**Background**

A limb-fitting service lends prosthetic feet to people learning to walk again after an amputation. It needs a passive left foot, size 25, to bolt under the separate multi-axial ankle it already stocks. The feet are worn daily, and ankles are removed and refitted between wearers.

**Goals**

- Carry a 100 kg wearer, with 1,500 N at heel strike and push-off, and pass ISO 10328 at level P5.
- Give firm, steady forefoot support at a slow pace; energy return is not needed.
- Yield 5 to 10 mm at the heel under 600 N, and let the toes bend up 25°.
- Look like a foot, and take a sandal's toe strap 4 mm thick.
- Let the ankle be tilted at least 3° either way for other shoe heels.
- Weigh no more than 600 g.
- Cost no more than €45 to make.

**Constraints**

- Volume: 3,000 a year.
- Shoe: 260 mm long inside, 10 mm heel rise. Foot width at most 100 mm.
- Ankle face: convex, radius 100 mm, with straight 90° crosswise teeth, pitch 2.3 mm, 1 mm deep. It covers a seat of up to 42 x 27 mm at every setting.
- Ankle bolt: M10, class 10.9, socket head, fitted from the sole and tightened to 60 N m. Its saddle washer is 25 mm across, with a bearing face of radius 121 mm about the teeth's axis.
- The seat lies at most 70 mm above the floor of the shoe under the ball. At the seat's level, the space from 65 mm ahead of the bolt's middle setting to 35 mm behind it stays free.
- Rain, sweat, sand and washing.
- The maker machines, laminates, moulds and casts polymers, and assembles. Suppliers offer metal casting, forging, sheet work, textiles, heat treatment and coating.

The designer's answer:

**Decisions**

**1. Loads at the ankle bolt**

I put the forefoot load 112 mm ahead of the middle of the bolt slot and the heel load 40 mm behind it.

- Ball: 1,500 N x 112 mm = 168 N m.
- Heel: 1,500 N x 40 mm = 60 N m.
- Sloping ground: 1,000 N acting 15 mm off centre = 15 N m of twist.
- Bolt: 60 N m / (0.2 x 10 mm) = 30 kN of preload.

The preload is twenty times the walking load, so the clamp shapes the ankle seat and the 168 N m shapes the structure below it.

**2. A stiff lever inside a soft foot**

The wearer needs a firm forefoot, a soft heel and bending toes. A stiff keel inside a cast elastomer body separates these jobs. I compare three keels at 168 N m:

- A carbon leaf 45 mm wide, worked at 300 MPa, needs 8.6 mm of thickness: √(6 x 168,000 / (45 x 300)). That is about 35 plies of 0.25 mm to lay up and cure for each foot. It buys energy return that nobody asked for, so I don't spend the handwork on it.
- A plain bar of glass-filled nylon 50 mm wide, worked at 35 MPa, needs 24 mm. At 168 mm long it weighs about 270 g, and such a thick section moulds with voids.
- A moulded nylon girder puts the same material in two separated chords. It weighs about 100 g by estimate and comes from one shot. I choose this.

**3. The bolt clamps only metal**

The washer straddles a 13.4 mm wide opening and touches about 173 mm², so it presses with 30,000 / 173 = 173 MPa. Moist glass-filled nylon breaks near 110 MPa, so neither moulded teeth nor a thin metal cap over nylon would keep the preload.

The seat is therefore the head of a metal beam, with teeth on top and the washer's face underneath. The head is 42 x 26.5 mm, within what the ankle covers. The buried beam is 79 mm long, 30 mm wide and 15.5 mm deep under the head. Its tongue and tail pass the 168 N m to the nylon over about 70 mm, or 2.4 kN at each end.

The material is forged 7075-T6, which yields near 500 MPa. The plate weighs about 64 g; the same shape in steel would add about 115 g to an estimated 545 g for the foot, and break the mass limit.

**4. Tilt without a loose seat**

Teeth and washer face share one axis, so the bolt stays square to both. One tooth is 2.3 / 100 rad = 1.3°. Two teeth miss the 3° target; three give 4.0°. They need 6.9 mm of bolt travel each way, and the 25 mm slot gives 7.5 mm. The washer, farther from the axis, moves 8.3 mm each way and sweeps 41.7 mm. Its passage is 43 x 26 mm.

The ankle stands on four teeth at each end, which gives it a longer base against rocking than a full row of nineteen. Between them the seat is a smooth hollow at root depth, eleven teeth long. Full teeth there would shorten that base, and lower ones would carry nothing; either would add roots stressed close to yield at their very bottom.

**5. A girder that deepens toward the ankle**

The keel is 167.5 mm long, in PA6-GF30. Its upper chord is a 29 mm wide arm that falls at 21° into the instep. One broad lower chord serves as heel plate, tie and toe blade. A 2.6 mm web and four slanting ribs of 2.3 to 3.6 mm join them. The ribs meet in pairs, so they don't bend the chords between joints.

Ahead of the plate, the lower chord's highest mean tension is 52 mm behind the ball load: 1,500 N x 52 mm / 26 mm between chords = 3 kN, on 173 mm², or 17 MPa. Local peaks are estimated near 30 MPa. Moist material should bear 35 to 40 MPa for two million steps.

The blade is 47 mm wide to resist the off-centre load. Its tip turns up 25°, away from the sole.

**6. A heel firmer than the toes**

At heel contact, 31.5 mm of elastomer lies between keel and floor, so 7 mm of give is a 22% squeeze. The body is polyurethane rubber of Shore A 45, soft enough for the toes. A separate wedge of Shore A 55 under the heel plate firms the heel without stiffening the toe break.

**7. Toes that bend without being cut**

The toes bend just ahead of the keel's tip, over about 6 mm of solid sole. A 2 mm pad of coated polyester belting runs from under the blade into the toes. It spreads the tip's load and carries the sole's pull at the bend. It forks round the sandal gap, which is nearly 5 mm wide.

**8. Weight out of the instep**

A foam core of about 100 cm³ fills the instep and the arch's flanks. In solid elastomer that volume would add about 90 g and take the estimated 545 g past 600 g. No foam lies between keel and floor, where it would soften the support.

**Making, at 3,000 a year**

- **Serrated plate:** forged with the grain along the beam, cross drilled, milled, broached, tumbled and anodised. The head's flank and the washer face are milled because the keel's mould seals on them.
- **Keel:** injection moulded round the plate, parted in its middle plane, with 1° draft outside and 0.5° in the bays. The gate at the heel plate's end lays the fibres along the arm.
- **Foam core:** foamed round the keel's arm in a shut mould. A slide covers the keel's belly.
- **Heel wedge:** poured in its own mould, which parts at the widest line.
- **Toe pad:** cut with a steel-rule die, which also punches three 3 mm holes.
- **Foot body:** poured round everything else in a shut mould parted at the foot's widest line. Toes, nails, troughs and heel pocket come from the mould.

Nothing is bought finished. The bolt and washer come with the ankle. There are no drives, cables or hoses.

**Assembly and service**

1. Set the finished plate in the keel's mould and inject the keel.
2. Roughen and prime the keel, then foam the core round it.
3. Glue the toe pad under the blade and the wedge under the heel plate.
4. Set the keel on the mould's plug and button the pad onto three pegs. They leave small holes in the sole.
5. Pour the body, cure it at 60 °C and trim it.
6. The prosthetist seats the ankle and tightens the bolt from below with an 8 mm hex key. It is tightened twice, because the teeth bed in at first.

The ankle can be changed at any time. The foot itself can't be opened, so a worn one is replaced whole.

**Check against the brief**

- **Shoe:** met; 253 mm long of 260 mm, about 91 mm wide of 100 mm, and drawn for the 10 mm heel rise.
- **Seat height:** met; 61 mm at the highest teeth, of 70 mm.
- **Ankle face and washer:** drawn to match, with radii of 100 and 121 mm and 90° teeth 2.3 mm apart and 1 mm deep; to be tried on a stocked ankle.
- **Free room for the ankle:** met; about 79 mm ahead and 42 mm behind, for 65 and 35 mm.
- **Tilt:** met; 4.0° each way, for 3°.
- **Toe strap:** met; nearly 5 mm for a 4 mm strap.
- **Looks:** five toes with nails, and tendons on the instep; to be judged on the first cast foot.
- **1,500 N and ISO 10328 P5:** missed in the foremost setting, where a seat with a quarter less preload opens at about 150 N m of the 168 N m. At P5's proof load of 2,240 N, push-off brings about 210 N m, which opens it there even at full preload; what bolt and teeth then bear has to be worked out. The rest is to be tested on moist feet. The upper ultimate load is the narrow case: the nylon under the plate's tongue is expected to bed in, and how deep must be calculated first.
- **Firm forefoot:** to be tested; the keel's tip should rise about 2 mm at 1,500 N.
- **Heel give:** to be tested; 6 to 7 mm estimated at 600 N.
- **Toe bend:** to be tested for life; laid out for 30°.
- **Mass:** to be weighed; nominally 480 g, while the pieces' estimates add up to about 545 g.
- **Water, sweat, sand and refitting:** to be tested. The passage drains, and the bolt clamps only metal at each refit. But refits scrape the anodising, and sweat can crack 7075-T6 under lasting stress, so the T73 temper, which resists this but is weaker, has to be weighed up before release.
- **€45:** not costed; forging, machining, moulds and handwork have to be priced before release. The moulded nylon keel and the screwless plate serve it.

Weak spots, all still open; the model doesn't yet have the seat that stays shut:

- In the foremost setting, the seat stays shut to about 190 N m, or 150 N m with a quarter less preload. Push-off brings about 140 N m. A full 1,500 N square on the ball brings 168 N m, which unloads the rear teeth at the lower preload. That could work the bolt loose and make the wearer fall, so before release the seat must be changed to stay shut at 168 N m there, even at the lower preload. Three teeth at each end would hold to about 190 N m, but their flanks would bear half as much again. Whether the roots stand that, or the head needs squarer corners and a wider beam below them, has to be worked out.
- The hollow takes the idle tooth roots out of the seat, but the eight teeth that carry the ankle keep theirs, which may still be stressed close to yield at their very bottom. A crack could part foot and ankle, so the stress in these roots has to be worked out before release, and they are inspected after the fatigue test.
- The foam at the keel's tip is stretched hard and may tear locally. It carries no load there, but the core's nose runs 10 mm past the tip into the toe break. It must be drawn back unless the bending test shows that tears don't spread.

design.py (build123d, millimetres) builds the pieces and their assembly, and ends with product, the parts list, where each made piece names the folder of its shop programs. Its other words: bodies: what moves as one, the first standing still; joins: how the copies of a body hold; joints: a tree, each at 0 in the pose drawn; order: each copy with the way it comes from, and how far; show: about six seconds of the product at work; flexes: a piece that bends as the hinge; part_of: the larger machine; in_place: wound, tied or threaded where it sits; limbs: a latch, tab or flap that bends as part of its piece; carries: the load of its use; yearly: how many are made in a year; spec: the ratings, loads, sizes and flows of such a product.

FILE: design.py
"""Left prosthetic foot, size 25: a soft body moulded round a composite keel that carries a serrated ankle seat."""
import functools
import math
from bisect import bisect

from build123d import *


# All sizes share one origin: x runs from toe to heel with 0 in the middle of the slot, y = 0 is the keel's
# middle plane, and z = 0 lies under the ball of the foot as it stands in its shoe.
HEEL_RISE = 10
BALL_X, HEEL_X = -103, 40  # where the sole bears

# ---- Foot body
# Its sole has a ball, a hollow arch on the inner side and a round heel
TOE_LEVEL = 10  # height of the toes' widest line
HEEL_ROUND = 32
# A section is an oval. Its lean is 0 for an ellipse, less for a full shoulder, more for a slack one.
FOOT = [  # x, outer side, inner side, sole, widest line, top, y of the top, its lean, y of the sole, its lean
    (-160, -31, 43, 2, TOE_LEVEL, 24, 23, -0.6, 5, -0.8),
    (-135, -38, 44.5, 1, TOE_LEVEL, 29, 23, -0.4, 3, -0.8),
    (-115, -44, 44.5, 0, TOE_LEVEL, 37, 22, -0.15, 0, -0.8),
    (-95, -46, 43.5, 0.5, 11, 49.5, 21.5, 0.25, -4, -0.75),
    (-75, -45.5, 40.5, 3, 14, 64, 18.5, 0.6, -10, -0.7),
    (-50, -41, 36, 7, 17, 80, 13, 0.9, -13, -0.5),
    (-20, -35, 32.5, 10.5, 21, 92, 5, 1.2, -10, -0.5),
    (10, -32.5, 31.5, 11.5, 26, 98, 2, 1.6, -3, -0.5),
    (HEEL_X, -30.5, 30.5, HEEL_RISE, 32, 100, 0, 1.9, 0, -0.4),
    (69, -30.5, 30.5, 10.5, 36, 100, 0, 1.9, 0, -0.3),
]
TOES = [  # length of the round tip, place of the top across the width, its lean; rows of x, outer side, inner side, sole, top
    (9, 0.5, -0.4, [(-184, 18.5, 43, 3, 18), (-168, 16.5, 43.5, 2, 23), (-152, 16.5, 43.5, 2, 25.5), (-135, 14, 44.5, 1, 29), (-108, 10, 44.5, 0, 40)]),
    (8, 0.5, -0.25, [(-181, -5.5, 11, 2, 14.5), (-170, -6.5, 11.5, 1, 20), (-156, -6, 11.5, 2, 24.5), (-138, -5.5, 11.5, 1.5, 26.5), (-104, -3, 16, 0.5, 42)]),
    (9, 0.5, -0.25, [(-173.5, -17, -3.5, 2.5, 14.5), (-163, -18.5, -1.5, 1.5, 19.5), (-149, -17, 1.5, 2, 24.5), (-131, -15.5, 4.5, 1.5, 28), (-100, -12, 6.5, 0.5, 42)]),
    (9, 0.5, -0.25, [(-161.5, -28, -15, 2.5, 14), (-153, -29, -13, 1.5, 18.5), (-140, -29, -9, 2, 24), (-124, -25.5, -4, 1, 27.5), (-96, -20, 1.5, 0.5, 42)]),
    (6.5, 0.58, -0.1, [(-147.5, -35, -26.5, 3.5, 15), (-138, -37, -24.5, 2.5, 17.5), (-126, -40.5, -19.5, 1, 22.5), (-112, -44.5, -12, 0.5, 29), (-88, -46, -8, 1.5, 38)]),
]
WEB = (14, 0.5, -0.25, [(-152, 0, 30, 4, 14), (-138, 0, 30, 2.5, 20.5), (-126, 0, 31, 1.5, 28.5), (-108, 0, 32, 0.5, 40)])  # closes the sandal gap
TOE_SOLE_LEAN = -0.35
ROOT_X, ROOT_SLANT = -131, -0.55  # the line of the toe roots: x at y = 0, and its run for each mm of y
ROOT_BLEND, ROOT_LAP = 32, 10  # the instep flows into the toes behind that line, and laps into them ahead of it
CREASE_ROUND = 140  # softens the creases behind that line, in mm2
VALLEY_WIDTH = 3
VALLEYS = [  # between the tendons: x, y, depth
    [(-145, 14, 0), (-128, 15, 1), (-112, 16, 1.2), (-92, 17, 0)],
    [(-134, -0.5, 0), (-120, 0.5, 0.5), (-103, 2, 1.7), (-84, 2.5, 0)],
    [(-128, -11, 0), (-115, -9, 0.5), (-101, -7, 1.7), (-84, -5.5, 0)],
    [(-123, -23, 0), (-113, -19, 0.7), (-102, -17, 1.8), (-86, -15, 0)],
]
NAILS = [  # middle, length, width, depth, width of the cuticle
    ((-174.8, 28.3, 19.5), 16.5, 16.5, 2.3, 2),
    ((-177.4, 0.6, 15.7), 7, 10, 2, 0),
    ((-170.4, -11.7, 15.2), 6.5, 9, 2, 0),
    ((-159.2, -22.5, 14.3), 6, 8.5, 2, 0),
    ((-144.8, -31.8, 14.2), 4.8, 6.5, 1.6, 0),
]
NAIL_FOLD, NAIL_LEAN, NAIL_RUN_OUT, CUTICLE_STEP = 22, 12, 0.55, 0.5  # the skin flares round a nail, and the nail runs out at the toe's tip
OPENING = [  # floor of the top opening: x, half width to the rim, heights of outer rim, trough, middle and inner rim
    (-85, 42, 71, 71, 71, 64),
    (-79, 42, 57, 57, 57, 51),
    (-75, 42, 48, 48, 48, 44.5),
    (-67, 40, 38, 38, 38, 36),
    (-58, 38, 32.5, 31.5, 33, 31),
    (-45, 37, 28.5, 27.5, 33, 28),
    (-28, 35, 29.5, 29, 36, 30.5),
    (-11, 33, 31.5, 32, 39, 35),
    (5, 32, 34.5, 35.5, 43, 40.5),
    (19, 30, 40, 41.5, 47.5, 46),
    (31, 28, 47.5, 48, 52, 51.5),
    (43, 24, 58, 55.5, 56.5, 58),
    (51, 19, 67, 64.5, 64, 66),
    (58, 14, 74.5, 72.5, 71, 74),
    (64, 12, 84, 82.5, 81, 84),
    (71, 12, 98, 97, 96, 98),
]
RIDGE_LEDGE, RIDGE_FOOT, TROUGH_R, BODY_DRAFT = 0.3, 24, 3, 2  # the ridge between the troughs
RIDGE_WAIST_R = 26  # it blends into the arm more gently than the deck does
BEAD, BEAD_W, BEAD_H = [(15, 55), (7.5, 23)], 2.6, 0.6  # runs down each flank of the ridge
POCKET_X, POCKET_Z, POCKET_D, POCKET_R, DIMPLE_D = 48.5, 62, 16.5, 1.2, 3  # half-round pocket inside the heel
MARK_AT, MARK_SLOPE, MARK_D, MARK_DEPTH = (61.3, 0, 76.3), 58, 9, 0.7  # shallow round seat under the heel's peak
RECESS_X, RECESS_L, RECESS_W = -7, 62, 34  # in the sole, round the bolt's passage: the keel's belly rests there on its mould

# ---- Foam core and heel wedge
# The core only lightens the instep and the flanks of the arch: none of it lies between the keel and the floor
CORE = ((9, 6), [  # length of the round ends; rows of x, outer side, inner side, underside, widest line, top, y of the top, its lean outside and inside
    (-132, -20, 40, 12.5, 17, 22.5, 23, 1.3, -0.7),
    (-119, -30.5, 40, 11.5, 15, 29.5, 19, 0.9, -0.6),
    (-104, -41, 39.5, 11, 15, 39, 23, 1.3, 0),
    (-92, -42.5, 38.5, 10.5, 15.5, 46.5, 19, 0.7, -0.3),
    (-83, -42, 36.5, 8, 15.5, 51, 12, 0.5, -0.6),
    (-75, -41.5, 36, 7.5, 17.5, 42.5, 0, -0.1, -0.8),
    (-67, -39.5, 35.5, 9, 21.5, 33, 0, -0.7, -0.8),
    (-57, -38.5, 33, 11, 22, 29, 0, -0.4, 0.1),
    (-46, -36.5, 28.5, 12.5, 20.5, 26.5, 1, 0.1, -0.4),
    (-37, -35, 26.5, 13.5, 21, 27, 0, 0, -0.6),
])
CORE_FIN, CORE_FIN_X = 10.5, -27  # half width and rear end of the fin that fills the keel's bays inside the ridge
CORE_CLEAR, CORE_LIFT = 1.5, 2.2  # the solid sole rises round the keel's chord, so far beside it and up its edge
# The wedge is the heel's spring: a dense elastomer under the keel's broad heel plate, which gives 7 mm at 600 N
WEDGE = ((10, 18), [  # likewise
    (17, -24, 23, 17, 24, 42, 0, -0.4, -0.4),
    (30, -24, 24, 16.5, 26, 44, 0, -0.4, -0.4),
    (45, -23, 23, 17, 29, 45, 0, -0.2, -0.2),
    (64, -17, 17, 21.5, 32, 46, 0, 0, 0),
])
WEDGE_COVER = 3  # the body's wall between the wedge and the sole's recess
INLAY_SOLE_LEAN = -0.8

# ---- Serrated plate
PLATE_L, PLATE_W, PLATE_R, PLATE_Z = 42, 26.5, 12, 53.5
SLOT_L, SLOT_W = 25, 10.5  # passes an ISO 4762 M10 bolt, over three teeth each way
SEAT_Z, SEAT_R = 59, 100  # the hollow cylinder through the crests
AXIS_Z = SEAT_Z + SEAT_R
TOOTH_PITCH, TOOTH_DEPTH, TOOTH_LAND, TOOTH_ROOT_R, TEETH = 2.3, 1, 0.3, 0.2, 19
# Beside the slot a smooth hollow at root depth takes the place of eleven teeth, so the ankle stands on the four at each end.
# Its radius is a little under the seat's, so that it clears the ankle's teeth and runs out straight into the last roots
HOLLOW_TEETH, HOLLOW_R, HOLLOW_END_R = 11, 90, 0.4
# The plate is the head of a buried beam, which takes the bolt's whole preload, and holds the keel by a tongue and a tail
BEAM_W = 30
BEAM_PLAN = [(35, 6.5, 5), (12.5, BEAM_W / 2, 20), (-14, BEAM_W / 2, 20), (-28, 9.5, 20), (-44, 7.5, 4.5)]  # x, half width, corner radius
BEAM_TOP, BEAM_TOP_R = [(35, PLATE_Z), (-26, PLATE_Z), (-44, 47.2)], 15
BEAM_UNDER, BEAM_UNDER_R = [(35, 41.7), (27.5, 41.4), (17, 37), (-17, 37), (-27.5, 41), (-44, 40)], (20, 15, 15, 20)
BEAM_EDGES, HEAD_ROOT_R = (3, 2), 2.5  # radii of its upper and lower edges, and under the head
FORGE_Z, FORGE_DRAFT = 44, 3  # where the dies part
HEAD_FOOT, HEAD_Z, HEAD_STOCK, HEAD_EDGE = 47, 56.5, 2, 1.5  # the head as forged, with stock over the crests
FLANK_STOCK, FLANK_Z, FLANK_R = 1, 54, 2.3  # its flank is milled down to there, and runs out in a radius inside the keel
WASHER_D, WASHER_R = 25, 121  # the ankle's saddle washer, and its seat about the teeth's axis, square to the bolt at every setting
# Under the head the keel lines the slot. It runs in through a cross hole, which keys it, and ends short of the washer
LINING_L, LINING_W, LINING_T, LINING_Z = 28, 11, 1.2, 41  # the bolt swings further here than at the teeth
WELL_L, WELL_W, WELL_R = LINING_L + 2 * LINING_T, LINING_W + 2 * LINING_T, 0.76  # the lining's room
KEY_Z, KEY_D, KEY_SINK = 47, 5, 8

# ---- Keel
TO_KEEL = Pos(Z=-PLATE_Z)  # as a piece it has its origin in the plate, toward which it shrinks in the mould
TAIL_X, KNEE_X, DECK_Z, ARM_SLOPE = 45.5, -23.5, 58.5, 21
ARM_END_X, TIP_X, NOSE_Z = -82, -122, 17  # the arm runs on into the instep, and falls to the tip
ARM_END_Z = DECK_Z - (KNEE_X - ARM_END_X) * math.tan(math.radians(ARM_SLOPE))
CROWN_R, KNEE_R, BEVEL_W, BEVEL_H = 60, (10, 60), 2.5, 1
LAND_W, LAND_H = 2.5, 0.3  # a raised land round the plate
SEAMS = [(38, PLATE_L / 2 - 1, 1.6, 0.4), (KNEE_X - 1, -72, 0.6, 0.2)]  # on tail and arm: from x to x, width, height
DECK_TOP = [(TAIL_X, DECK_Z), (KNEE_X, DECK_Z), (ARM_END_X, ARM_END_Z), (TIP_X, NOSE_Z - 2)]
DECK_UNDER = [(TAIL_X, 54), (15, 52), (-10, 52), (KNEE_X - 2, 53), (ARM_END_X + 1, ARM_END_Z - 4.4), (TIP_X, NOSE_Z - 3)]
DECK_PLAN = [(TAIL_X, 9.5, 3), (25, 15, 40), (12, 19.5, 25), (-16.5, 19.5, 14), (-26, 14.5, 10), (TIP_X - 15, 14.5, 2)]  # x, half width, corner radius
# Under the deck it is a fish-bellied girder. One broad chord is heel plate, tie and toe blade
HEEL_PLATE, BELLY_Z = (TAIL_X, 44.3), 21  # the chord's rear end, and its underside at the bolt
BLADE_X, BLADE_Z, UPTURN_X, UPTURN = -93, 8, -112, 25  # the flat under the ball, and its upturned tip
BELLY = [HEEL_PLATE, (0, BELLY_Z), (BLADE_X, BLADE_Z), (UPTURN_X, BLADE_Z), (TIP_X, BLADE_Z + (UPTURN_X - TIP_X) * math.tan(math.radians(UPTURN)))]
CHORD_TOP = [(HEEL_PLATE[0], 49.2), (0, 27), (-30, 22.7), (-88, 12.8), (UPTURN_X, 12.1), (TIP_X, NOSE_Z + 0.5)]  # thickest beside the bolt's passage
BELLY_R, CHORD_R, CHORD_EDGE = (50, 40, 15), (30, 100, 40, 10), 1.5
CHORD_PLAN = [(HEEL_PLATE[0], 17, 8), (8, 23, 50), (-22, 26, 60), (-64, 19, 80), (-92, 23.5, 40), (TIP_X, 23.5, 8)]
CHANNELS = [(-10, -88, 24, 1.2), (30, 11, 30, 1.9)]  # thin the chord where web, ribs and wall stand on it: from x to x, width, depth
CHANNEL_R = 9
GIRDER_TOP = [(TAIL_X, 54.5), (KNEE_X - 4, 54.5), (ARM_END_X, ARM_END_Z - 0.8), (TIP_X, NOSE_Z)]
GIRDER_PLAN = [(38, 8.6, 4), (12.5, 18.1, 20), (-14.5, 18.1, 20), (-28, 13.2, 20), (-45, 11, 20), (-66, 12, 6), (-77, 18.5, 10), (-90, 21, 20), (TIP_X + 2, 21, 6)]
# The ribs meet in pairs, so that the chords aren't bent between them; those that pull are the thicker
KNOTS = [(-42, 1.7), (-62, 1.8), (-77, 2), (-96.5, 1.1), (-110.5, 1.7)]  # in chord and deck by turns: x, depth
RIBS_T = [2.8, 2.4, 3.6, 2.3]
WEB_T, BAY_FLOOR_R, KEEL_DRAFT, RIB_DRAFT = 2.6, 0.6, 1, 0.5
BAYS_R = [1.8, 0.8, 0.8, 0.8, 1.1]  # their corners, from the root: small, lest lumps stand between them
BAY_ROOF = [(8, 33), (-13, 33), (-25, 36.8), (-43.5, 36.3), (-46.8, 39.5), (-46.8, 45.1), (ARM_END_X, ARM_END_Z - 4.4), (TIP_X, NOSE_Z - 3.2)]  # it dips under the plate's beam
BAY_ENDS, BAY_SILL = (4, -115), 0.2  # the bays end so far over the chord
PASSAGE_L, PASSAGE_W = WASHER_D + 18, WASHER_D + 1  # the washer's way, at all its settings
WASHER_SEAT_L, WASHER_SEAT_END_R = PASSAGE_L + 2, 9.5  # the plate's milled seat roofs all of that way, and runs out in a radius inside the keel
TUBE_WALL, TUBE_FOOT = 3.7, 1.3  # the keel's wall round that passage, and its flare onto the chord

# ---- Toe pad
# Belting that runs from under the blade into the toes: it spreads the tip's load, and carries the sole's pull at the toe break
PAD_T, PAD_R = 2, 5
PAD = [(BLADE_X, -29), (-124, -29), (-153, -7), (-153, 6), (-139, 6), (-139, 23), (-160, 23), (-160, 37), (-118, 37), (BLADE_X, 32)]  # forked at the sandal gap
# While the body is poured, its free ends are buttoned onto pegs of the mould: each has a shoulder below the belting and a head above it
PEGS = [(-153, 30), (-146.5, -0.5), (-120, -22)]
PEG_D, PEG_SHOULDER, PEG_HEAD, PEG_HEAD_H = 3, 5, 3.8, 1.5
PAD_Z = BLADE_Z - PAD_T


# ---- Lofts through rows
def ease(t):
    t = min(max(t, 0), 1)
    return t * t * (3 - 2 * t)


def steps(start, end, count):
    return [start + (end - start) * k / count for k in range(count)]


def along(rows, x):
    """The sizes at x, on a smooth curve through the rows."""
    x = min(max(x, rows[0][0]), rows[-1][0])
    k = min(bisect(rows, x, key=lambda row: row[0]), len(rows) - 1)
    before, a, b, after = rows[max(k - 2, 0)], rows[k - 1], rows[k], rows[min(k + 1, len(rows) - 1)]
    step = b[0] - a[0]
    t = (x - a[0]) / step
    sizes = []
    for i in range(1, len(a)):
        leaves, arrives = ((q[i] - p[i]) / (q[0] - p[0]) * step for p, q in ((before, b), (a, after)))
        sizes.append(a[i] + (b[i] - a[i]) * ease(t) + t * (1 - t) * (leaves * (1 - t) - arrives * t))
    return sizes


def round_end(distance, length):
    """The square of a section's scale, so far inside a round end of that length."""
    return 1 - max(1 - distance / length, 0) ** 2


def end_stations(tip, length, count, first=5):
    """Where the sections of a round end stand, at even angles from the first."""
    return [tip + length * (1 - math.cos(math.radians(angle))) for angle in steps(first, 90, count)]


def oval(y, outer, inner, peak, height, lean, size=1):
    """The square of an oval's height at y; negative beside it."""
    across = ((y - peak) / (inner - peak if y > peak else outer - peak)) ** 2
    return height**2 * (size - across) / (1 + lean * min(across / max(size, 1e-6), 1))


def section(height, level, x0, slant, inside, count, relief=lambda x, y: 0):
    """A closed spline in the upright plane x = x0 + slant * y, round y = inside.
    height(x, y, side) is its squared height above (side 1) or below (-1) its widest line, level(x)."""
    ends = []
    for far in (inside - 60, inside + 60):
        near = inside
        for _ in range(30):
            y = (near + far) / 2
            near, far = (y, far) if height(x0 + slant * y, y, 1) > 0 else (near, y)
        ends.append(near)
    points = []
    for turn in steps(0, 2 * math.pi, count):
        y, side = (ends[0] + ends[1]) / 2 + (ends[1] - ends[0]) / 2 * math.sin(turn), 1 if math.cos(turn) < 0 else -1
        x = x0 + slant * y
        points.append((x, y, level(x) + side * math.sqrt(max(height(x, y, side), 0)) - (relief(x, y) if side > 0 else 0)))
    return Wire([Edge.make_spline(points, periodic=True, parameters=list(range(count + 1)))])


# ---- The shape of the foot
def widest_line(x):
    return along(FOOT, x)[3]


def toe_height(toe, x, y, side, sink):
    """A toe's oval, sink under its skin."""
    tip, peak, lean, rows = toe
    outer, inner, sole, top = along(rows, x)
    height, lean = (top - TOE_LEVEL, lean) if side > 0 else (TOE_LEVEL - sole, TOE_SOLE_LEAN)
    return oval(y, outer + sink, inner - sink, outer + peak * (inner - outer), height - sink, lean, round_end(x - rows[0][0], tip))


def soft_crease(a, b):
    return max(a, b) + max(CREASE_ROUND - abs(a - b), 0) ** 2 / (4 * CREASE_ROUND)


def foot_height(x, y, side):
    """The oval of heel and instep, which flows into the row of the toes' ovals."""
    outer, inner, sole, widest, top, top_y, top_lean, sole_y, sole_lean = along(FOOT, x)
    size = math.sqrt(round_end(FOOT[-1][0] - x, HEEL_ROUND))
    if side > 0:
        foot = oval(y / size, outer, inner, top_y, (top - widest) * math.sqrt(size), top_lean)  # the heel's back stays upright
    else:
        foot = oval(y / size, outer, inner, sole_y, (widest - sole) * size, sole_lean)
    ahead = ROOT_X + ROOT_SLANT * y - x
    if ahead < -ROOT_BLEND:
        return foot
    sink = 0.25 * (math.exp(ahead / 4) - 1)
    toes = functools.reduce(soft_crease, (toe_height(toe, x, y, side, sink) for toe in (*TOES, WEB)))
    return foot + (toes - foot) * ease(1 + ahead / ROOT_BLEND)


def valleys(x, y):
    """How far the instep is sunk between its tendons."""
    return sum(depth * math.exp(-(((y - at) / VALLEY_WIDTH) ** 2)) for at, depth in (along(valley, x) for valley in VALLEYS))


def instep_and_heel():
    """From the heel to the toe roots; the sections swing round to the line of the roots."""
    heel, lip = FOOT[-1][0], OPENING[0][0]
    stations = [*end_stations(heel, -HEEL_ROUND, 9), *steps(heel - HEEL_ROUND, lip + 18, 16), *steps(lip + 18, lip, 4)]
    stations += [*steps(lip, ROOT_X - ROOT_LAP, 24), ROOT_X - ROOT_LAP]
    return Solid.make_loft([section(foot_height, widest_line, x, ROOT_SLANT * ease((lip + 35 - x) / 65), 0, 150, valleys) for x in stations])


def toe_loft(toe):
    tip, peak, _, rows = toe
    outer, inner, _, _ = along(rows, ROOT_X)
    ball, root = rows[0][0] + tip, ROOT_X + ROOT_SLANT * (outer + inner) / 2
    sections = []
    for x in (*end_stations(rows[0][0], tip, 7), *steps(ball, root + 4, round((root + 4 - ball) / 3)), root + 4):
        outer, inner, _, _ = along(rows, x)
        y, slant, sink = outer + peak * (inner - outer), ROOT_SLANT * ease((x - ball) / (root - ball)), (max(x - root, 0) / 6) ** 2
        sections.append(section(functools.partial(toe_height, toe, sink=sink), lambda x: TOE_LEVEL, x - slant * y, slant, y, 34))
    return Solid.make_loft(sections)


def toe_with_nail(toe, nail):
    middle, length, width, depth, cuticle = nail
    plain, flare = toe_loft(toe), width / 5
    finished = plain
    for inset, sunk in [(0, depth - CUTICLE_STEP), (cuticle, depth)] if cuticle else [(0, depth)]:
        with BuildPart() as bed:
            with BuildSketch(Plane(Pos(middle) * Rot(Y=-NAIL_LEAN)).offset(-width * 0.45)):
                with Locations((-inset * 0.4, 0)):
                    RectangleRounded(length - flare - inset, width - flare - inset / 3, width / 4.2)
            extrude(amount=width, taper=-NAIL_FOLD)
            add(plain.moved(Pos(-NAIL_RUN_OUT * sunk, 0, -sunk)), mode=Mode.SUBTRACT)
        finished -= bed.part
    return finished


def opening():
    """What is cut away above the rim and the troughs."""
    sections = []
    for a, b in zip(OPENING, OPENING[1:]):
        for x in steps(a[0], b[0], 2):
            half, outer, trough, middle, inner = along(OPENING, x)
            edge = half + 10
            floor = [(-edge, outer + 1), (-half, outer), (-0.7 * half, trough), (0, middle), (0.7 * half, trough + 0.7 * (inner - outer)), (half, inner), (edge, inner + 1)]
            points = [(x, y, *along(floor, y)) for y in (*steps(-edge, edge, 14), edge)]
            above = Wire.make_polygon([points[-1], (x, 60, 120), (x, -60, 120), points[0]], close=False)
            sections.append(Wire([Edge.make_spline(points, parameters=list(range(len(points)))), *above.edges()]))
    return Solid.make_loft(sections)


def inlay_height(inlay, x, y, side):
    (nose, tail), rows = inlay
    outer, inner, under, widest, top, peak, *leans = along(rows, x)
    size = round_end(x - rows[0][0], nose) * round_end(rows[-1][0] - x, tail)
    return oval(y, outer, inner, peak, *((top - widest, leans[y > peak]) if side > 0 else (widest - under, INLAY_SOLE_LEAN)), size)


def inlay_loft(inlay):
    """Core or wedge, from its rows."""
    (nose, tail), rows = inlay
    start, end = rows[0][0] + nose, rows[-1][0] - tail
    stations = [*end_stations(rows[0][0], nose, 3, 40), *steps(start, end, round((end - start) / 3.5)), end, *end_stations(rows[-1][0], -tail, 3, 40)[::-1]]
    return Solid.make_loft([section(functools.partial(inlay_height, inlay), lambda x: along(rows, x)[3], x, 0, 0, 34) for x in stations])


# ---- Outlines that the pieces share
def plan(corners, grown=0):
    """A keel outline from its half: x, half width and corner radius."""
    both = [*corners, *((x, -y, r) for x, y, r in corners[::-1])]
    with BuildSketch() as outline:
        with BuildLine():
            FilletPolyline(*((x, y) for x, y, _ in both), radius=[r for _, _, r in both], close=True)
        make_face()
        if grown:
            offset(amount=grown)
    return outline.sketch


def drafted(profile, half_width=25):
    """A sketch in the keel's middle plane, drawn to both sides with the keel's draft."""
    with BuildPart() as block:
        with BuildSketch(Plane.XZ):
            add(profile)
        extrude(amount=half_width, taper=KEEL_DRAFT)
        mirror(about=Plane.XZ)
    return block.part


def side_view(points, half_width=25):
    with BuildSketch() as profile:
        Polygon(*points, align=None)
    return drafted(profile.sketch, half_width)


def height_on(line, x):
    """z at x on a chain of straight lines that runs from heel to toe."""
    (x0, z0), (x1, z1) = next(pair for pair in zip(line, line[1:]) if pair[1][0] <= x or pair[1] == line[-1])
    return z0 + (z1 - z0) * (x - x0) / (x1 - x0)


def above_deck():
    """All that lies over the deck's underside."""
    back, top = TAIL_X + 3, DECK_Z + 5
    return side_view([(back, height_on(DECK_UNDER, back)), *DECK_UNDER[1:], (TIP_X, top), (back, top)])


def below(line, radii, lift=0):
    """The profile of all that lies under a chain of lines with round corners, lifted by so much."""
    back, front = line[0][0] + 25, line[-1][0] - 10
    points = [(x, height_on(line, x) + lift) for x in (back, *(x for x, _ in line[1:-1]), front)]
    with BuildSketch() as profile:
        with BuildLine():
            FilletPolyline(*points, radius=radii)
            Polyline(points[-1], (front, -20), (back, -20), points[0])
        make_face()
    return profile.sketch


def under_keel(lift=0):
    """All that lies below the keel's belly."""
    with BuildPart() as under:
        with BuildSketch(Plane.XZ):
            add(below(BELLY, BELLY_R, lift))
        extrude(amount=50, both=True)
    return under.part


def sole_room():
    """What the core leaves free under the keel, for the solid sole."""
    with BuildPart() as room:
        extrude(Pos(Z=-BLADE_Z) * plan(CHORD_PLAN, CORE_CLEAR), amount=DECK_Z, dir=(0, 0, 1))
        add(under_keel(CORE_LIFT), mode=Mode.INTERSECT)
    return room.part


def bolt_way():
    """The passage for bolt, washer and key, from the sole up into the plate's beam, and above it the inside of the lining."""
    with BuildPart() as way:
        with BuildSketch(Plane.XY.offset(LINING_Z)):
            SlotOverall(PASSAGE_L, PASSAGE_W)
        extrude(amount=-LINING_Z, taper=-RIB_DRAFT)
        with BuildSketch(Plane.XY.offset(LINING_Z)):
            SlotOverall(LINING_L, LINING_W)
        extrude(amount=PLATE_Z - LINING_Z, taper=RIB_DRAFT)
    return way.part


def sole_recess(grown=0):
    """From the floor up into the keel's chord."""
    with BuildPart() as recess:
        with BuildSketch():
            with Locations((RECESS_X, 0)):
                SlotOverall(RECESS_L + 2 * grown, RECESS_W + 2 * grown)
        extrude(amount=LINING_Z, taper=BODY_DRAFT)
        add(under_keel(CORE_LIFT), mode=Mode.INTERSECT)
    return recess.part


def pegs():
    """They hold the belting in the body's mould, and leave their holes in the sole."""
    shoulder, neck, head, top = PEG_SHOULDER / 2, PEG_D / 2, PEG_HEAD / 2, BLADE_Z + PEG_HEAD_H
    with BuildPart() as peg:
        with BuildSketch(Plane.XZ):
            Polygon((0, -1), (shoulder + 0.3, -1), (shoulder, PAD_Z), (neck, PAD_Z), (neck, BLADE_Z), (head, BLADE_Z), (neck / 2, top), (0, top), align=None)
        revolve(axis=Axis.Z)
    return [Pos(at) * peg.part for at in PEGS]


def over_teeth(top):
    """The profile of all that lies over the seat's teeth, up to a height."""
    root, end = SEAT_R + TOOTH_DEPTH, HOLLOW_TEETH / 2 * TOOTH_PITCH
    # one half, from the middle: run along the seat, distance from its axis, corner radius
    half = [(0, root / math.cos(end / SEAT_R), HOLLOW_R), (end, root, HOLLOW_END_R)]
    for k in range(HOLLOW_TEETH // 2 + 1, TEETH // 2 + 2):
        middle = k * TOOTH_PITCH
        half += [(middle - TOOTH_LAND / 2, SEAT_R, 0), (middle + TOOTH_LAND / 2, SEAT_R, 0), (middle + TOOTH_PITCH / 2, root, TOOTH_ROOT_R)]
    half.pop()
    both = [*((-run, *sizes) for run, *sizes in half[:0:-1]), *half]
    corners = [(radius * math.sin(run / SEAT_R), AXIS_Z - radius * math.cos(run / SEAT_R)) for run, radius, _ in both]
    with BuildSketch() as profile:
        with BuildLine():
            FilletPolyline(*corners, radius=[corner for _, _, corner in both[1:-1]])
            Polyline(corners[-1], (corners[-1][0], top), (corners[0][0], top), corners[0])
        make_face()
    return profile.sketch


def shut_off(top):
    """What keeps the keel out of the plate's slot and teeth, up to a height."""
    roots = SEAT_Z - TOOTH_DEPTH - 0.4
    with BuildPart() as clear:
        with BuildSketch(Plane.XY.offset(PLATE_Z)):
            SlotOverall(SLOT_L + 2, SLOT_W + 2)
        extrude(amount=top - PLATE_Z)
        with BuildSketch(Plane.XY.offset(roots)):
            RectangleRounded(PLATE_L - 1, PLATE_W - 1, PLATE_R)
        extrude(amount=top - roots)
    return clear.part


def tube():
    """The outside of the keel's wall round the passage."""
    with BuildPart() as wall:
        with BuildSketch(Plane.XY.offset(PLATE_Z)):
            SlotOverall(PASSAGE_L + 2 * TUBE_WALL, PASSAGE_W + 2 * TUBE_WALL)
        extrude(amount=BLADE_Z - PLATE_Z)
    return wall.part


def tube_foot():
    """It leads the chord's pull into that wall without a notch."""
    back, front = (Vector(x, 0, z) for x, z in CHORD_TOP[1:3])
    with BuildPart() as foot:
        with BuildSketch(Plane(back, x_dir=back - front, z_dir=(back - front).cross(Vector(0, 1, 0))).offset(-1)):
            SlotOverall(*(size + 2 * (TUBE_WALL + TUBE_FOOT + 1) for size in (PASSAGE_L, PASSAGE_W)))
        extrude(amount=2 * TUBE_FOOT + 1, taper=40)
    return foot.part


@functools.cache
def core_form():
    """The core's outside, before the keel takes its room."""
    _, second, *_ = rib_lines()
    with BuildPart() as form:
        add(inlay_loft(CORE))
        add(side_view([(CORE_FIN_X, height_on(CHORD_TOP, CORE_FIN_X) - 1), (CORE_FIN_X, height_on(DECK_UNDER, CORE_FIN_X) + 1), *second], CORE_FIN))
        add(sole_room(), mode=Mode.SUBTRACT)
    return form.part


def deck():
    """The keel's upper chord: tail, platform and arm, crowned across."""
    half = DECK_PLAN[2][1] + 1
    with BuildPart() as chord:
        with BuildLine(Plane.XZ) as spine:
            FilletPolyline((TAIL_X + 1, DECK_Z), *DECK_TOP[1:-1], (BAY_ENDS[1] - 1, height_on(DECK_TOP, BAY_ENDS[1] - 1)), radius=KNEE_R)
        with BuildSketch(Plane.YZ.offset(TAIL_X + 1)):
            with Locations((0, DECK_Z - CROWN_R)):
                Circle(CROWN_R)
            with Locations((0, DECK_Z)):
                Rectangle(2 * half, 16, mode=Mode.INTERSECT)
        sweep(path=spine.wire())
        extrude(plan(DECK_PLAN), amount=DECK_Z + 2, dir=(0, 0, 1), mode=Mode.INTERSECT)
        tail = chord.faces().sort_by(Axis.X)[-1]
        chamfer(tail.edges().sort_by(Axis.Z)[-1], BEVEL_H, BEVEL_W, reference=tail)  # runs on along both sides
        add(above_deck(), mode=Mode.INTERSECT)
        with BuildSketch():
            RectangleRounded(PLATE_L + 2 * LAND_W, PLATE_W + 2 * LAND_W, PLATE_R + LAND_W)
        add(extrude(amount=DECK_Z + 2, mode=Mode.PRIVATE) & (Pos(Z=LAND_H) * chord.part))
        # a bead along the middle, on which the mould parts
        for start, end, width, height in SEAMS:
            add(side_view([(x, height_on(DECK_TOP, x) + z) for x, z in ((start, height), (end, height), (end, -1), (start, -1))], width / 2))
    return chord.part


def lower_chord():
    """Heel plate, tie and toe blade, with round edges that don't cut the body."""
    with BuildPart() as chord:
        add(drafted(below(CHORD_TOP, CHORD_R)))
        extrude(plan(CHORD_PLAN), amount=DECK_Z, dir=(0, 0, 1), mode=Mode.INTERSECT)
        add(under_keel(), mode=Mode.SUBTRACT)
        rim = chord.faces().filter_by(lambda face: abs(face.normal_at().Z) < 0.01)
        fillet(rim.edges().filter_by(Axis.Z, reverse=True), CHORD_EDGE)
    return chord.part


def belly_channels():
    """They run with the stress, and have sloping sides."""
    with BuildPart() as channels:
        for *ends, width, depth in CHANNELS:
            back, front = (Vector(x, 0, height_on(BELLY, x)) for x in ends)
            mouth = Plane((back + front) / 2, x_dir=back - front, z_dir=(back - front).cross(Vector(0, 1, 0)))
            with BuildSketch(mouth.offset(-0.5)):
                RectangleRounded((back - front).length, width, CHANNEL_R)
            extrude(amount=depth + 0.5, taper=45)
    return channels.part


def rib_lines():
    """The middle of each slanting rib; they zigzag between knots inside the chord and inside the deck."""
    knots = [(x, height_on(BAY_ROOF, x) + depth if k % 2 else height_on(CHORD_TOP, x) + BAY_SILL - depth) for k, (x, depth) in enumerate(KNOTS)]
    return list(zip(knots, knots[1:]))


def bays():
    """The outlines of the hollows between the two chords and the ribs."""
    sill = [(x, z + BAY_SILL) for x, z in CHORD_TOP]
    back, front = BAY_ENDS
    with BuildSketch() as hollows:
        Polygon(*BAY_ROOF, *sill[-2:0:-1], align=None)
        Polygon((back, 0), (back, DECK_Z), (front, DECK_Z), (front, 0), align=None, mode=Mode.INTERSECT)
        for line, thick in zip(rib_lines(), RIBS_T):
            SlotArc(Edge.make_line(*line), thick, mode=Mode.SUBTRACT)
    with BuildSketch() as rounded:
        for bay, radius in zip(hollows.faces().sort_by(Axis.X, reverse=True), BAYS_R):
            add(offset(offset(bay, -radius, mode=Mode.PRIVATE), radius, mode=Mode.PRIVATE))
    return rounded.sketch


def girder():
    """The web, and the slanting ribs that keep the arm from twisting; both run out to the tip."""
    with BuildPart() as hollows:
        with BuildSketch(Plane.XZ.offset(WEB_T / 2)):
            add(bays())
        extrude(amount=25, taper=-RIB_DRAFT)
        fillet(hollows.edges().group_by(Axis.Y)[-1], BAY_FLOOR_R)
        mirror(about=Plane.XZ)
    with BuildPart() as beam:
        add(drafted(below(GIRDER_TOP, KNEE_R)))
        extrude(plan(GIRDER_PLAN), amount=DECK_Z, dir=(0, 0, 1), mode=Mode.INTERSECT)
        add(hollows.part, mode=Mode.SUBTRACT)
    return beam.part


def ridge(ledge):
    """What rises between the troughs and carries the deck."""
    top, (waist, half, _) = DECK_UNDER[0][1] + 1, DECK_PLAN[-2]
    with BuildPart() as rise:
        outline = plan([*DECK_PLAN[:-2], (waist, half, RIDGE_WAIST_R), (OPENING[2][0] - 2, half, 2)], ledge)
        extrude(Pos(Z=top) * outline, amount=top - RIDGE_FOOT, dir=(0, 0, -1), taper=-BODY_DRAFT)
        add(above_deck(), mode=Mode.SUBTRACT)
    return rise.part


def heel_pocket():
    with BuildPart() as pocket:
        with BuildSketch(Plane.XY.offset(POCKET_Z)):
            with Locations((POCKET_X, 0)):
                Circle(POCKET_D / 2)
        extrude(amount=15, taper=-BODY_DRAFT)
        fillet(pocket.faces().sort_by(Axis.Z)[0].edges(), POCKET_R)
    return pocket.part


@functools.cache
def foot_form():
    """The body's outside, before keel, core and wedge take their room."""
    foot, hollow = instep_and_heel(), opening()
    toes = [toe_with_nail(toe, nail) for toe, nail in zip(TOES, NAILS)]
    bead = ridge(RIDGE_LEDGE + BEAD_H) & side_view([*BEAD, *((x - BEAD_W, z) for x, z in BEAD[::-1])])
    with BuildPart() as form:
        add(foot)
        add(hollow, mode=Mode.SUBTRACT)
        add(ridge(RIDGE_LEDGE))
        fillet([edge for edge in form.edges(Select.NEW) if abs(edge.center().Y) > DECK_PLAN[0][1]], TROUGH_R)
        add(bead)
        for toe in toes:
            add(toe)
        add(heel_pocket(), mode=Mode.SUBTRACT)
        fillet(form.edges(Select.NEW), POCKET_R / 2)
        with Locations((POCKET_X + DIMPLE_D * 0.8, 0, POCKET_Z)):
            Cone(DIMPLE_D / 4, DIMPLE_D * 0.75, 1.2, mode=Mode.SUBTRACT)
        with BuildSketch(Plane(Pos(MARK_AT) * Rot(Y=-MARK_SLOPE)).offset(-MARK_DEPTH)):
            Circle(MARK_D / 2)
        extrude(amount=3, mode=Mode.SUBTRACT)
    return form.part


# ---- Pieces
@functools.cache
def plate_forging():
    """The plate before anything is cut from it."""
    with BuildPart() as forging:
        for side in (1, -1):
            with BuildSketch(Plane((0, 0, FORGE_Z), x_dir=(1, 0, 0), z_dir=(0, 0, side))):
                add(plan(BEAM_PLAN))
            extrude(amount=12, taper=FORGE_DRAFT)
        with BuildSketch(Plane.XZ):
            add(below(BEAM_TOP, BEAM_TOP_R))
            add(below(BEAM_UNDER, BEAM_UNDER_R), mode=Mode.SUBTRACT)
        extrude(amount=PLATE_W, both=True, mode=Mode.INTERSECT)
        for side, radius in zip((1, -1), BEAM_EDGES):
            flanks = forging.faces().filter_by(lambda face: 0 < face.normal_at().Z * side < 0.1)
            caps = forging.faces().filter_by(lambda face: face.normal_at().Z * side > 0.5)
            fillet(flanks.edges() & caps.edges(), radius)
        # the head, with stock round its flank where it leaves the keel
        with BuildSketch(Plane.XY.offset(HEAD_FOOT)):
            RectangleRounded(PLATE_L, PLATE_W, PLATE_R)
            offset(amount=FLANK_STOCK + (HEAD_Z - HEAD_FOOT) * math.tan(math.radians(FORGE_DRAFT)))
        extrude(amount=20, taper=FORGE_DRAFT)
        fillet(forging.edges(Select.NEW), HEAD_ROOT_R)
        with BuildSketch(Plane.XZ):
            with Locations((0, AXIS_Z)):
                Circle(SEAT_R - HEAD_STOCK)
        extrude(amount=PLATE_W, both=True, mode=Mode.SUBTRACT)
        fillet(forging.edges(Select.NEW), HEAD_EDGE)
    return forging.part


def round_head():
    """What is milled away round the plate's head."""
    with BuildPart() as ring:
        with BuildSketch(Plane.XY.offset(FLANK_Z)):
            Rectangle(2 * PLATE_L, 2 * PLATE_W)
            RectangleRounded(PLATE_L, PLATE_W, PLATE_R, mode=Mode.SUBTRACT)
        extrude(amount=PLATE_W)
        fillet(ring.faces().sort_by(Axis.Z)[0].inner_wires()[0].edges(), FLANK_R)
    return ring.part


@functools.cache
def make_serrated_plate():
    with BuildPart() as plate:
        add(plate_forging())
        # the head's flank is cut true to the slot: the keel's mould shuts off on it
        add(round_head(), mode=Mode.SUBTRACT)
        # teeth across a hollow seat: the ankle tilts as it is moved along them, which sets the heel height
        with BuildSketch(Plane.XZ):
            add(over_teeth(AXIS_Z))
        extrude(amount=PLATE_W, both=True, mode=Mode.SUBTRACT)
        # the washer's seat: the keel's mould shuts off on it too
        with BuildSketch(Plane.XZ):
            with BuildLine():
                seat = CenterArc((0, AXIS_Z), WASHER_R, -90, math.degrees(math.asin(WASHER_SEAT_L / 2 / WASHER_R)))
                run_out = JernArc(seat @ 1, seat % 1, WASHER_SEAT_END_R, -90)
                Polyline(run_out @ 1, (0, (run_out @ 1).Y), seat @ 0)
            make_face()
            mirror(about=Plane.YZ)
        extrude(amount=PLATE_W, both=True, mode=Mode.SUBTRACT)
        with BuildSketch(Plane.XY.offset(PLATE_Z)):
            SlotOverall(WELL_L, WELL_W)
        extrude(amount=-PLATE_Z, mode=Mode.SUBTRACT)
        fillet(plate.edges(Select.LAST).group_by(Axis.Z)[-1], WELL_R)
        with BuildSketch():
            SlotOverall(SLOT_L, SLOT_W)
        extrude(amount=AXIS_Z, mode=Mode.SUBTRACT)
        with Locations(*(Plane((0, side * BEAM_W / 2, KEY_Z), z_dir=(0, side, 0)) for side in (1, -1))):
            CounterSinkHole(KEY_D / 2, KEY_SINK / 2, BEAM_W / 2, counter_sink_angle=90)
    return plate.part


@functools.cache
def keel_form():
    """The keel's outside, before the plate takes its room."""
    with BuildPart() as form:
        add(deck())
        add(girder())
        add(tube())
        add(tube_foot())
        add(under_keel(), mode=Mode.SUBTRACT)
        add(lower_chord())
        add(belly_channels(), mode=Mode.SUBTRACT)
        add(bolt_way(), mode=Mode.SUBTRACT)
    return form.part


@functools.cache
def make_keel():
    with BuildPart() as keel:
        add(TO_KEEL * keel_form())
        # the plate is moulded in; its slot and teeth stay clear
        add(TO_KEEL * make_serrated_plate(), mode=Mode.SUBTRACT)
        add(TO_KEEL * shut_off(SEAT_Z + 3), mode=Mode.SUBTRACT)
    return keel.part


@functools.cache
def make_toe_pad():
    with BuildPart() as pad:
        with BuildSketch(Plane.XY.offset(PAD_Z)) as outline:
            Polygon(*PAD, align=None)
            fillet(outline.vertices(), PAD_R)
            with Locations(*PEGS):
                Circle(PEG_D / 2, mode=Mode.SUBTRACT)
        extrude(amount=PAD_T, dir=(0, 0, 1))
    return pad.part


@functools.cache
def make_foam_core():
    with BuildPart() as core:
        add(core_form())
        add(keel_form(), mode=Mode.SUBTRACT)
    return core.part


@functools.cache
def make_heel_wedge():
    with BuildPart() as wedge:
        add(inlay_loft(WEDGE))
        add(under_keel(), mode=Mode.INTERSECT)
        add(sole_recess(WEDGE_COVER), mode=Mode.SUBTRACT)
    return wedge.part


@functools.cache
def dressed_keel():
    """What the body is cast round: the keel with core, wedge and pad."""
    with BuildPart() as dressed:
        for part in (keel_form(), core_form(), make_heel_wedge(), make_toe_pad()):
            add(part)
    return dressed.part


@functools.cache
def make_foot_body():
    with BuildPart() as body:
        add(foot_form())
        add(sole_recess(), mode=Mode.SUBTRACT)
        add(dressed_keel() + bolt_way() + pegs(), mode=Mode.SUBTRACT)
    return body.part


# Without its shoe the foot leans back onto its heel.
LEAN = math.degrees(math.atan(HEEL_RISE / (HEEL_X - BALL_X)))
ON_FLOOR = Pos(X=BALL_X) * Rot(Y=LEAN) * Pos(X=-BALL_X)

TOE_BREAK, KEEL_BEND, HEEL_BEND = (-129, 0, PAD_Z + PAD_T / 2), (-52, 0, 32), (10, 0, 14)  # where the foot bends
TOE_LIFT, KEEL_LIFT, HEEL_LIFT = 30, 4, 21  # degrees: in a stumble the keel's tip rises 5 mm, and the heel gives 13 mm
KEEL_STEP, HEEL_STRIKE = 1.5, 11  # in a walking step, 1.8 mm and 7 mm of that
WEARER_N, PEAK_N = 1000, 1500  # a wearer of 100 kg, standing and at heel strike or push-off
PUSH_OFF, OFF_CENTRE = 20, 15  # the foot's pitch at push-off, as in ISO 10328; how far a camber moves the load across the blade
LIP_X = (UPTURN_X + TIP_X) / 2
BELTING = [[min(x for x, _ in PAD) - 2, min(y for _, y in PAD) - 2, PAD_Z - 1], [TOE_BREAK[0], max(y for _, y in PAD) + 2, BLADE_Z + 1]]  # the box round the pad's part that lies in the toes


def standing(point):
    """Where a point of the pieces lies when the foot stands on the floor."""
    return [round(size, 1) for size in (ON_FLOOR * Pos(point)).position]


def floor_push(pitch):
    """The way the floor pushes on the foot when its heel is raised by that angle."""
    return [round(size, 3) for size in Vector(0, 0, 1).rotate(Axis.Y, LEAN + pitch)]

if __name__ == "__main__":
    assembly = Compound(children=[
        ON_FLOOR * make_foot_body(),  # Foot body-1
        ON_FLOOR * TO_KEEL.inverse() * make_keel(),  # Keel-1
        ON_FLOOR * make_serrated_plate(),  # Serrated plate-1
        ON_FLOOR * make_toe_pad(),  # Toe pad-1
        ON_FLOOR * make_foam_core(),  # Foam core-1
        ON_FLOOR * make_heel_wedge(),  # Heel wedge-1
    ])

product = {
    "name": "Prosthetic foot for a multi-axial ankle, left, size 25",
    "yearly": 3000,
    # Its ankle brings the M10 bolt of class 10.9, a saddle washer 25 across and thread locker.
    # The ankle's toothed face covers the plate at every setting. The bolt clamps only metal, with 60 N m, about 30 kN.
    # That keeps the seat shut up to 400 N m in mid-slot, and three teeth forward up to 190, or 150 with a quarter less preload; push-off brings 140.
    "part_of": "lower-limb prosthesis",
    "pieces": {
        "Foot body": {"folder": "foot_body", "material": "rubber", "finish": "#f2bf9c plastic"},
        "Heel wedge": {"folder": "heel_wedge", "material": "rubber", "finish": "#f4f4f0 plastic"},
        "Keel": {"folder": "keel", "material": "PA6-GF30", "finish": "#24262c plastic"},
        "Serrated plate": {"folder": "serrated_plate", "material": "aluminium 7075-T6", "finish": "aluminium"},
        "Toe pad": {"folder": "toe_pad", "material": "fabric", "finish": "#d9c04a fabric"},  # two-ply coated polyester belting
        "Foam core": {"folder": "foam_core", "material": "foam", "finish": "#efe6c8 plastic"},
    },
    # Only the body's toes stay on the floor; behind the toe break it goes with the keel, and bends with forefoot and heel
    "bodies": {
        "toes": ["Foot body-1"],
        "keel": ["Keel-1", "Serrated plate-1", "Toe pad-1"],
        "forefoot": ["Foam core-1"],
        "heel": ["Heel wedge-1"],
    },
    "joins": [
        ["Keel-1", "Serrated plate-1", "overmould"],
        ["Toe pad-1", "Keel-1", "glue"],
        ["Foam core-1", "Keel-1", "overmould"],
        ["Heel wedge-1", "Keel-1", "glue"],
        ["Foot body-1", "Keel-1", "overmould"],  # it bonds to core and wedge as well
        ["Foot body-1", "Toe pad-1", "overmould"],
    ],
    # The foot is passive, with no drive, cable or board: the wearer's weight bends it, and it springs back.
    # Its keel is a stiff lever; heel, toes and the ankle's rubber do the cushioning.
    # Its one setting, along the slot, moves the ankle and none of these pieces.
    "joints": [
        {"name": "toe break", "type": "hinge", "on": "toes", "moves": "keel", "at": standing(TOE_BREAK), "axis": [0, -1, 0], "range": [0, TOE_LIFT], "flexes": "Foot body-1"},
        {"name": "keel spring", "type": "hinge", "on": "keel", "moves": "forefoot", "at": standing(KEEL_BEND), "axis": [0, 1, 0], "range": [0, KEEL_LIFT], "flexes": "Keel-1"},
        {"name": "heel cushion", "type": "hinge", "on": "keel", "moves": "heel", "at": standing(HEEL_BEND), "axis": [0, -1, 0], "range": [0, HEEL_LIFT], "flexes": "Heel wedge-1"},
    ],
    # Ahead of the toe break the belting lies in the toes, and bends as they do
    "limbs": [{"name": "belting", "of": "Toe pad-1", "box": BELTING, "at": standing(TOE_BREAK), "axis": [0, 1, 0], "range": [0, TOE_LIFT], "flexes": "Toe pad-1"}],
    "order": [
        {"put": ["Serrated plate-1"]},
        {"put": ["Keel-1"], "from": [0, 0, -1], "travel": 60},
        {"put": ["Foam core-1"], "from": [0, 0, 1], "travel": 60},
        {"put": ["Toe pad-1"], "from": [0, 0, -1], "travel": 20},
        {"put": ["Heel wedge-1"], "from": [0, 0, -1], "travel": 50},
        {"put": ["Foot body-1"], "in_place": "poured"},
    ],
    "show": [
        {"move": {"heel cushion": HEEL_STRIKE}, "seconds": 0.4},
        {"move": {"heel cushion": 0}, "seconds": 0.4},
        {"move": {"keel spring": KEEL_STEP}, "seconds": 0.7},
        {"move": {"keel spring": 0}, "seconds": 0.5},
        {"move": {"toe break": TOE_LIFT, "belting": TOE_LIFT}, "seconds": 2.2},
        {"move": {"toe break": 0, "belting": 0}, "seconds": 1.8},
    ],
    "carries": [{"on": ["Serrated plate-1"], "newtons": WEARER_N}],
    "spec": {
        "size": [250, 88, None],  # nominal, for size 25
        "grams": 480,
        "loads": [
            {"on": "Keel-1", "newtons": PEAK_N, "way": [0, 0, 1], "at": standing((UPTURN_X, 0, BLADE_Z))},
            {"on": "Keel-1", "newtons": PEAK_N, "way": floor_push(PUSH_OFF), "at": standing((LIP_X, 0, height_on(BELLY, LIP_X)))},
            {"on": "Keel-1", "newtons": WEARER_N, "way": [0, 0, 1], "at": standing((UPTURN_X, OFF_CENTRE, BLADE_Z))},
            {"on": "Foot body-1", "newtons": PEAK_N, "way": [0, 0, 1], "at": standing((HEEL_X, 0, HEEL_RISE))},
        ],
    },
}
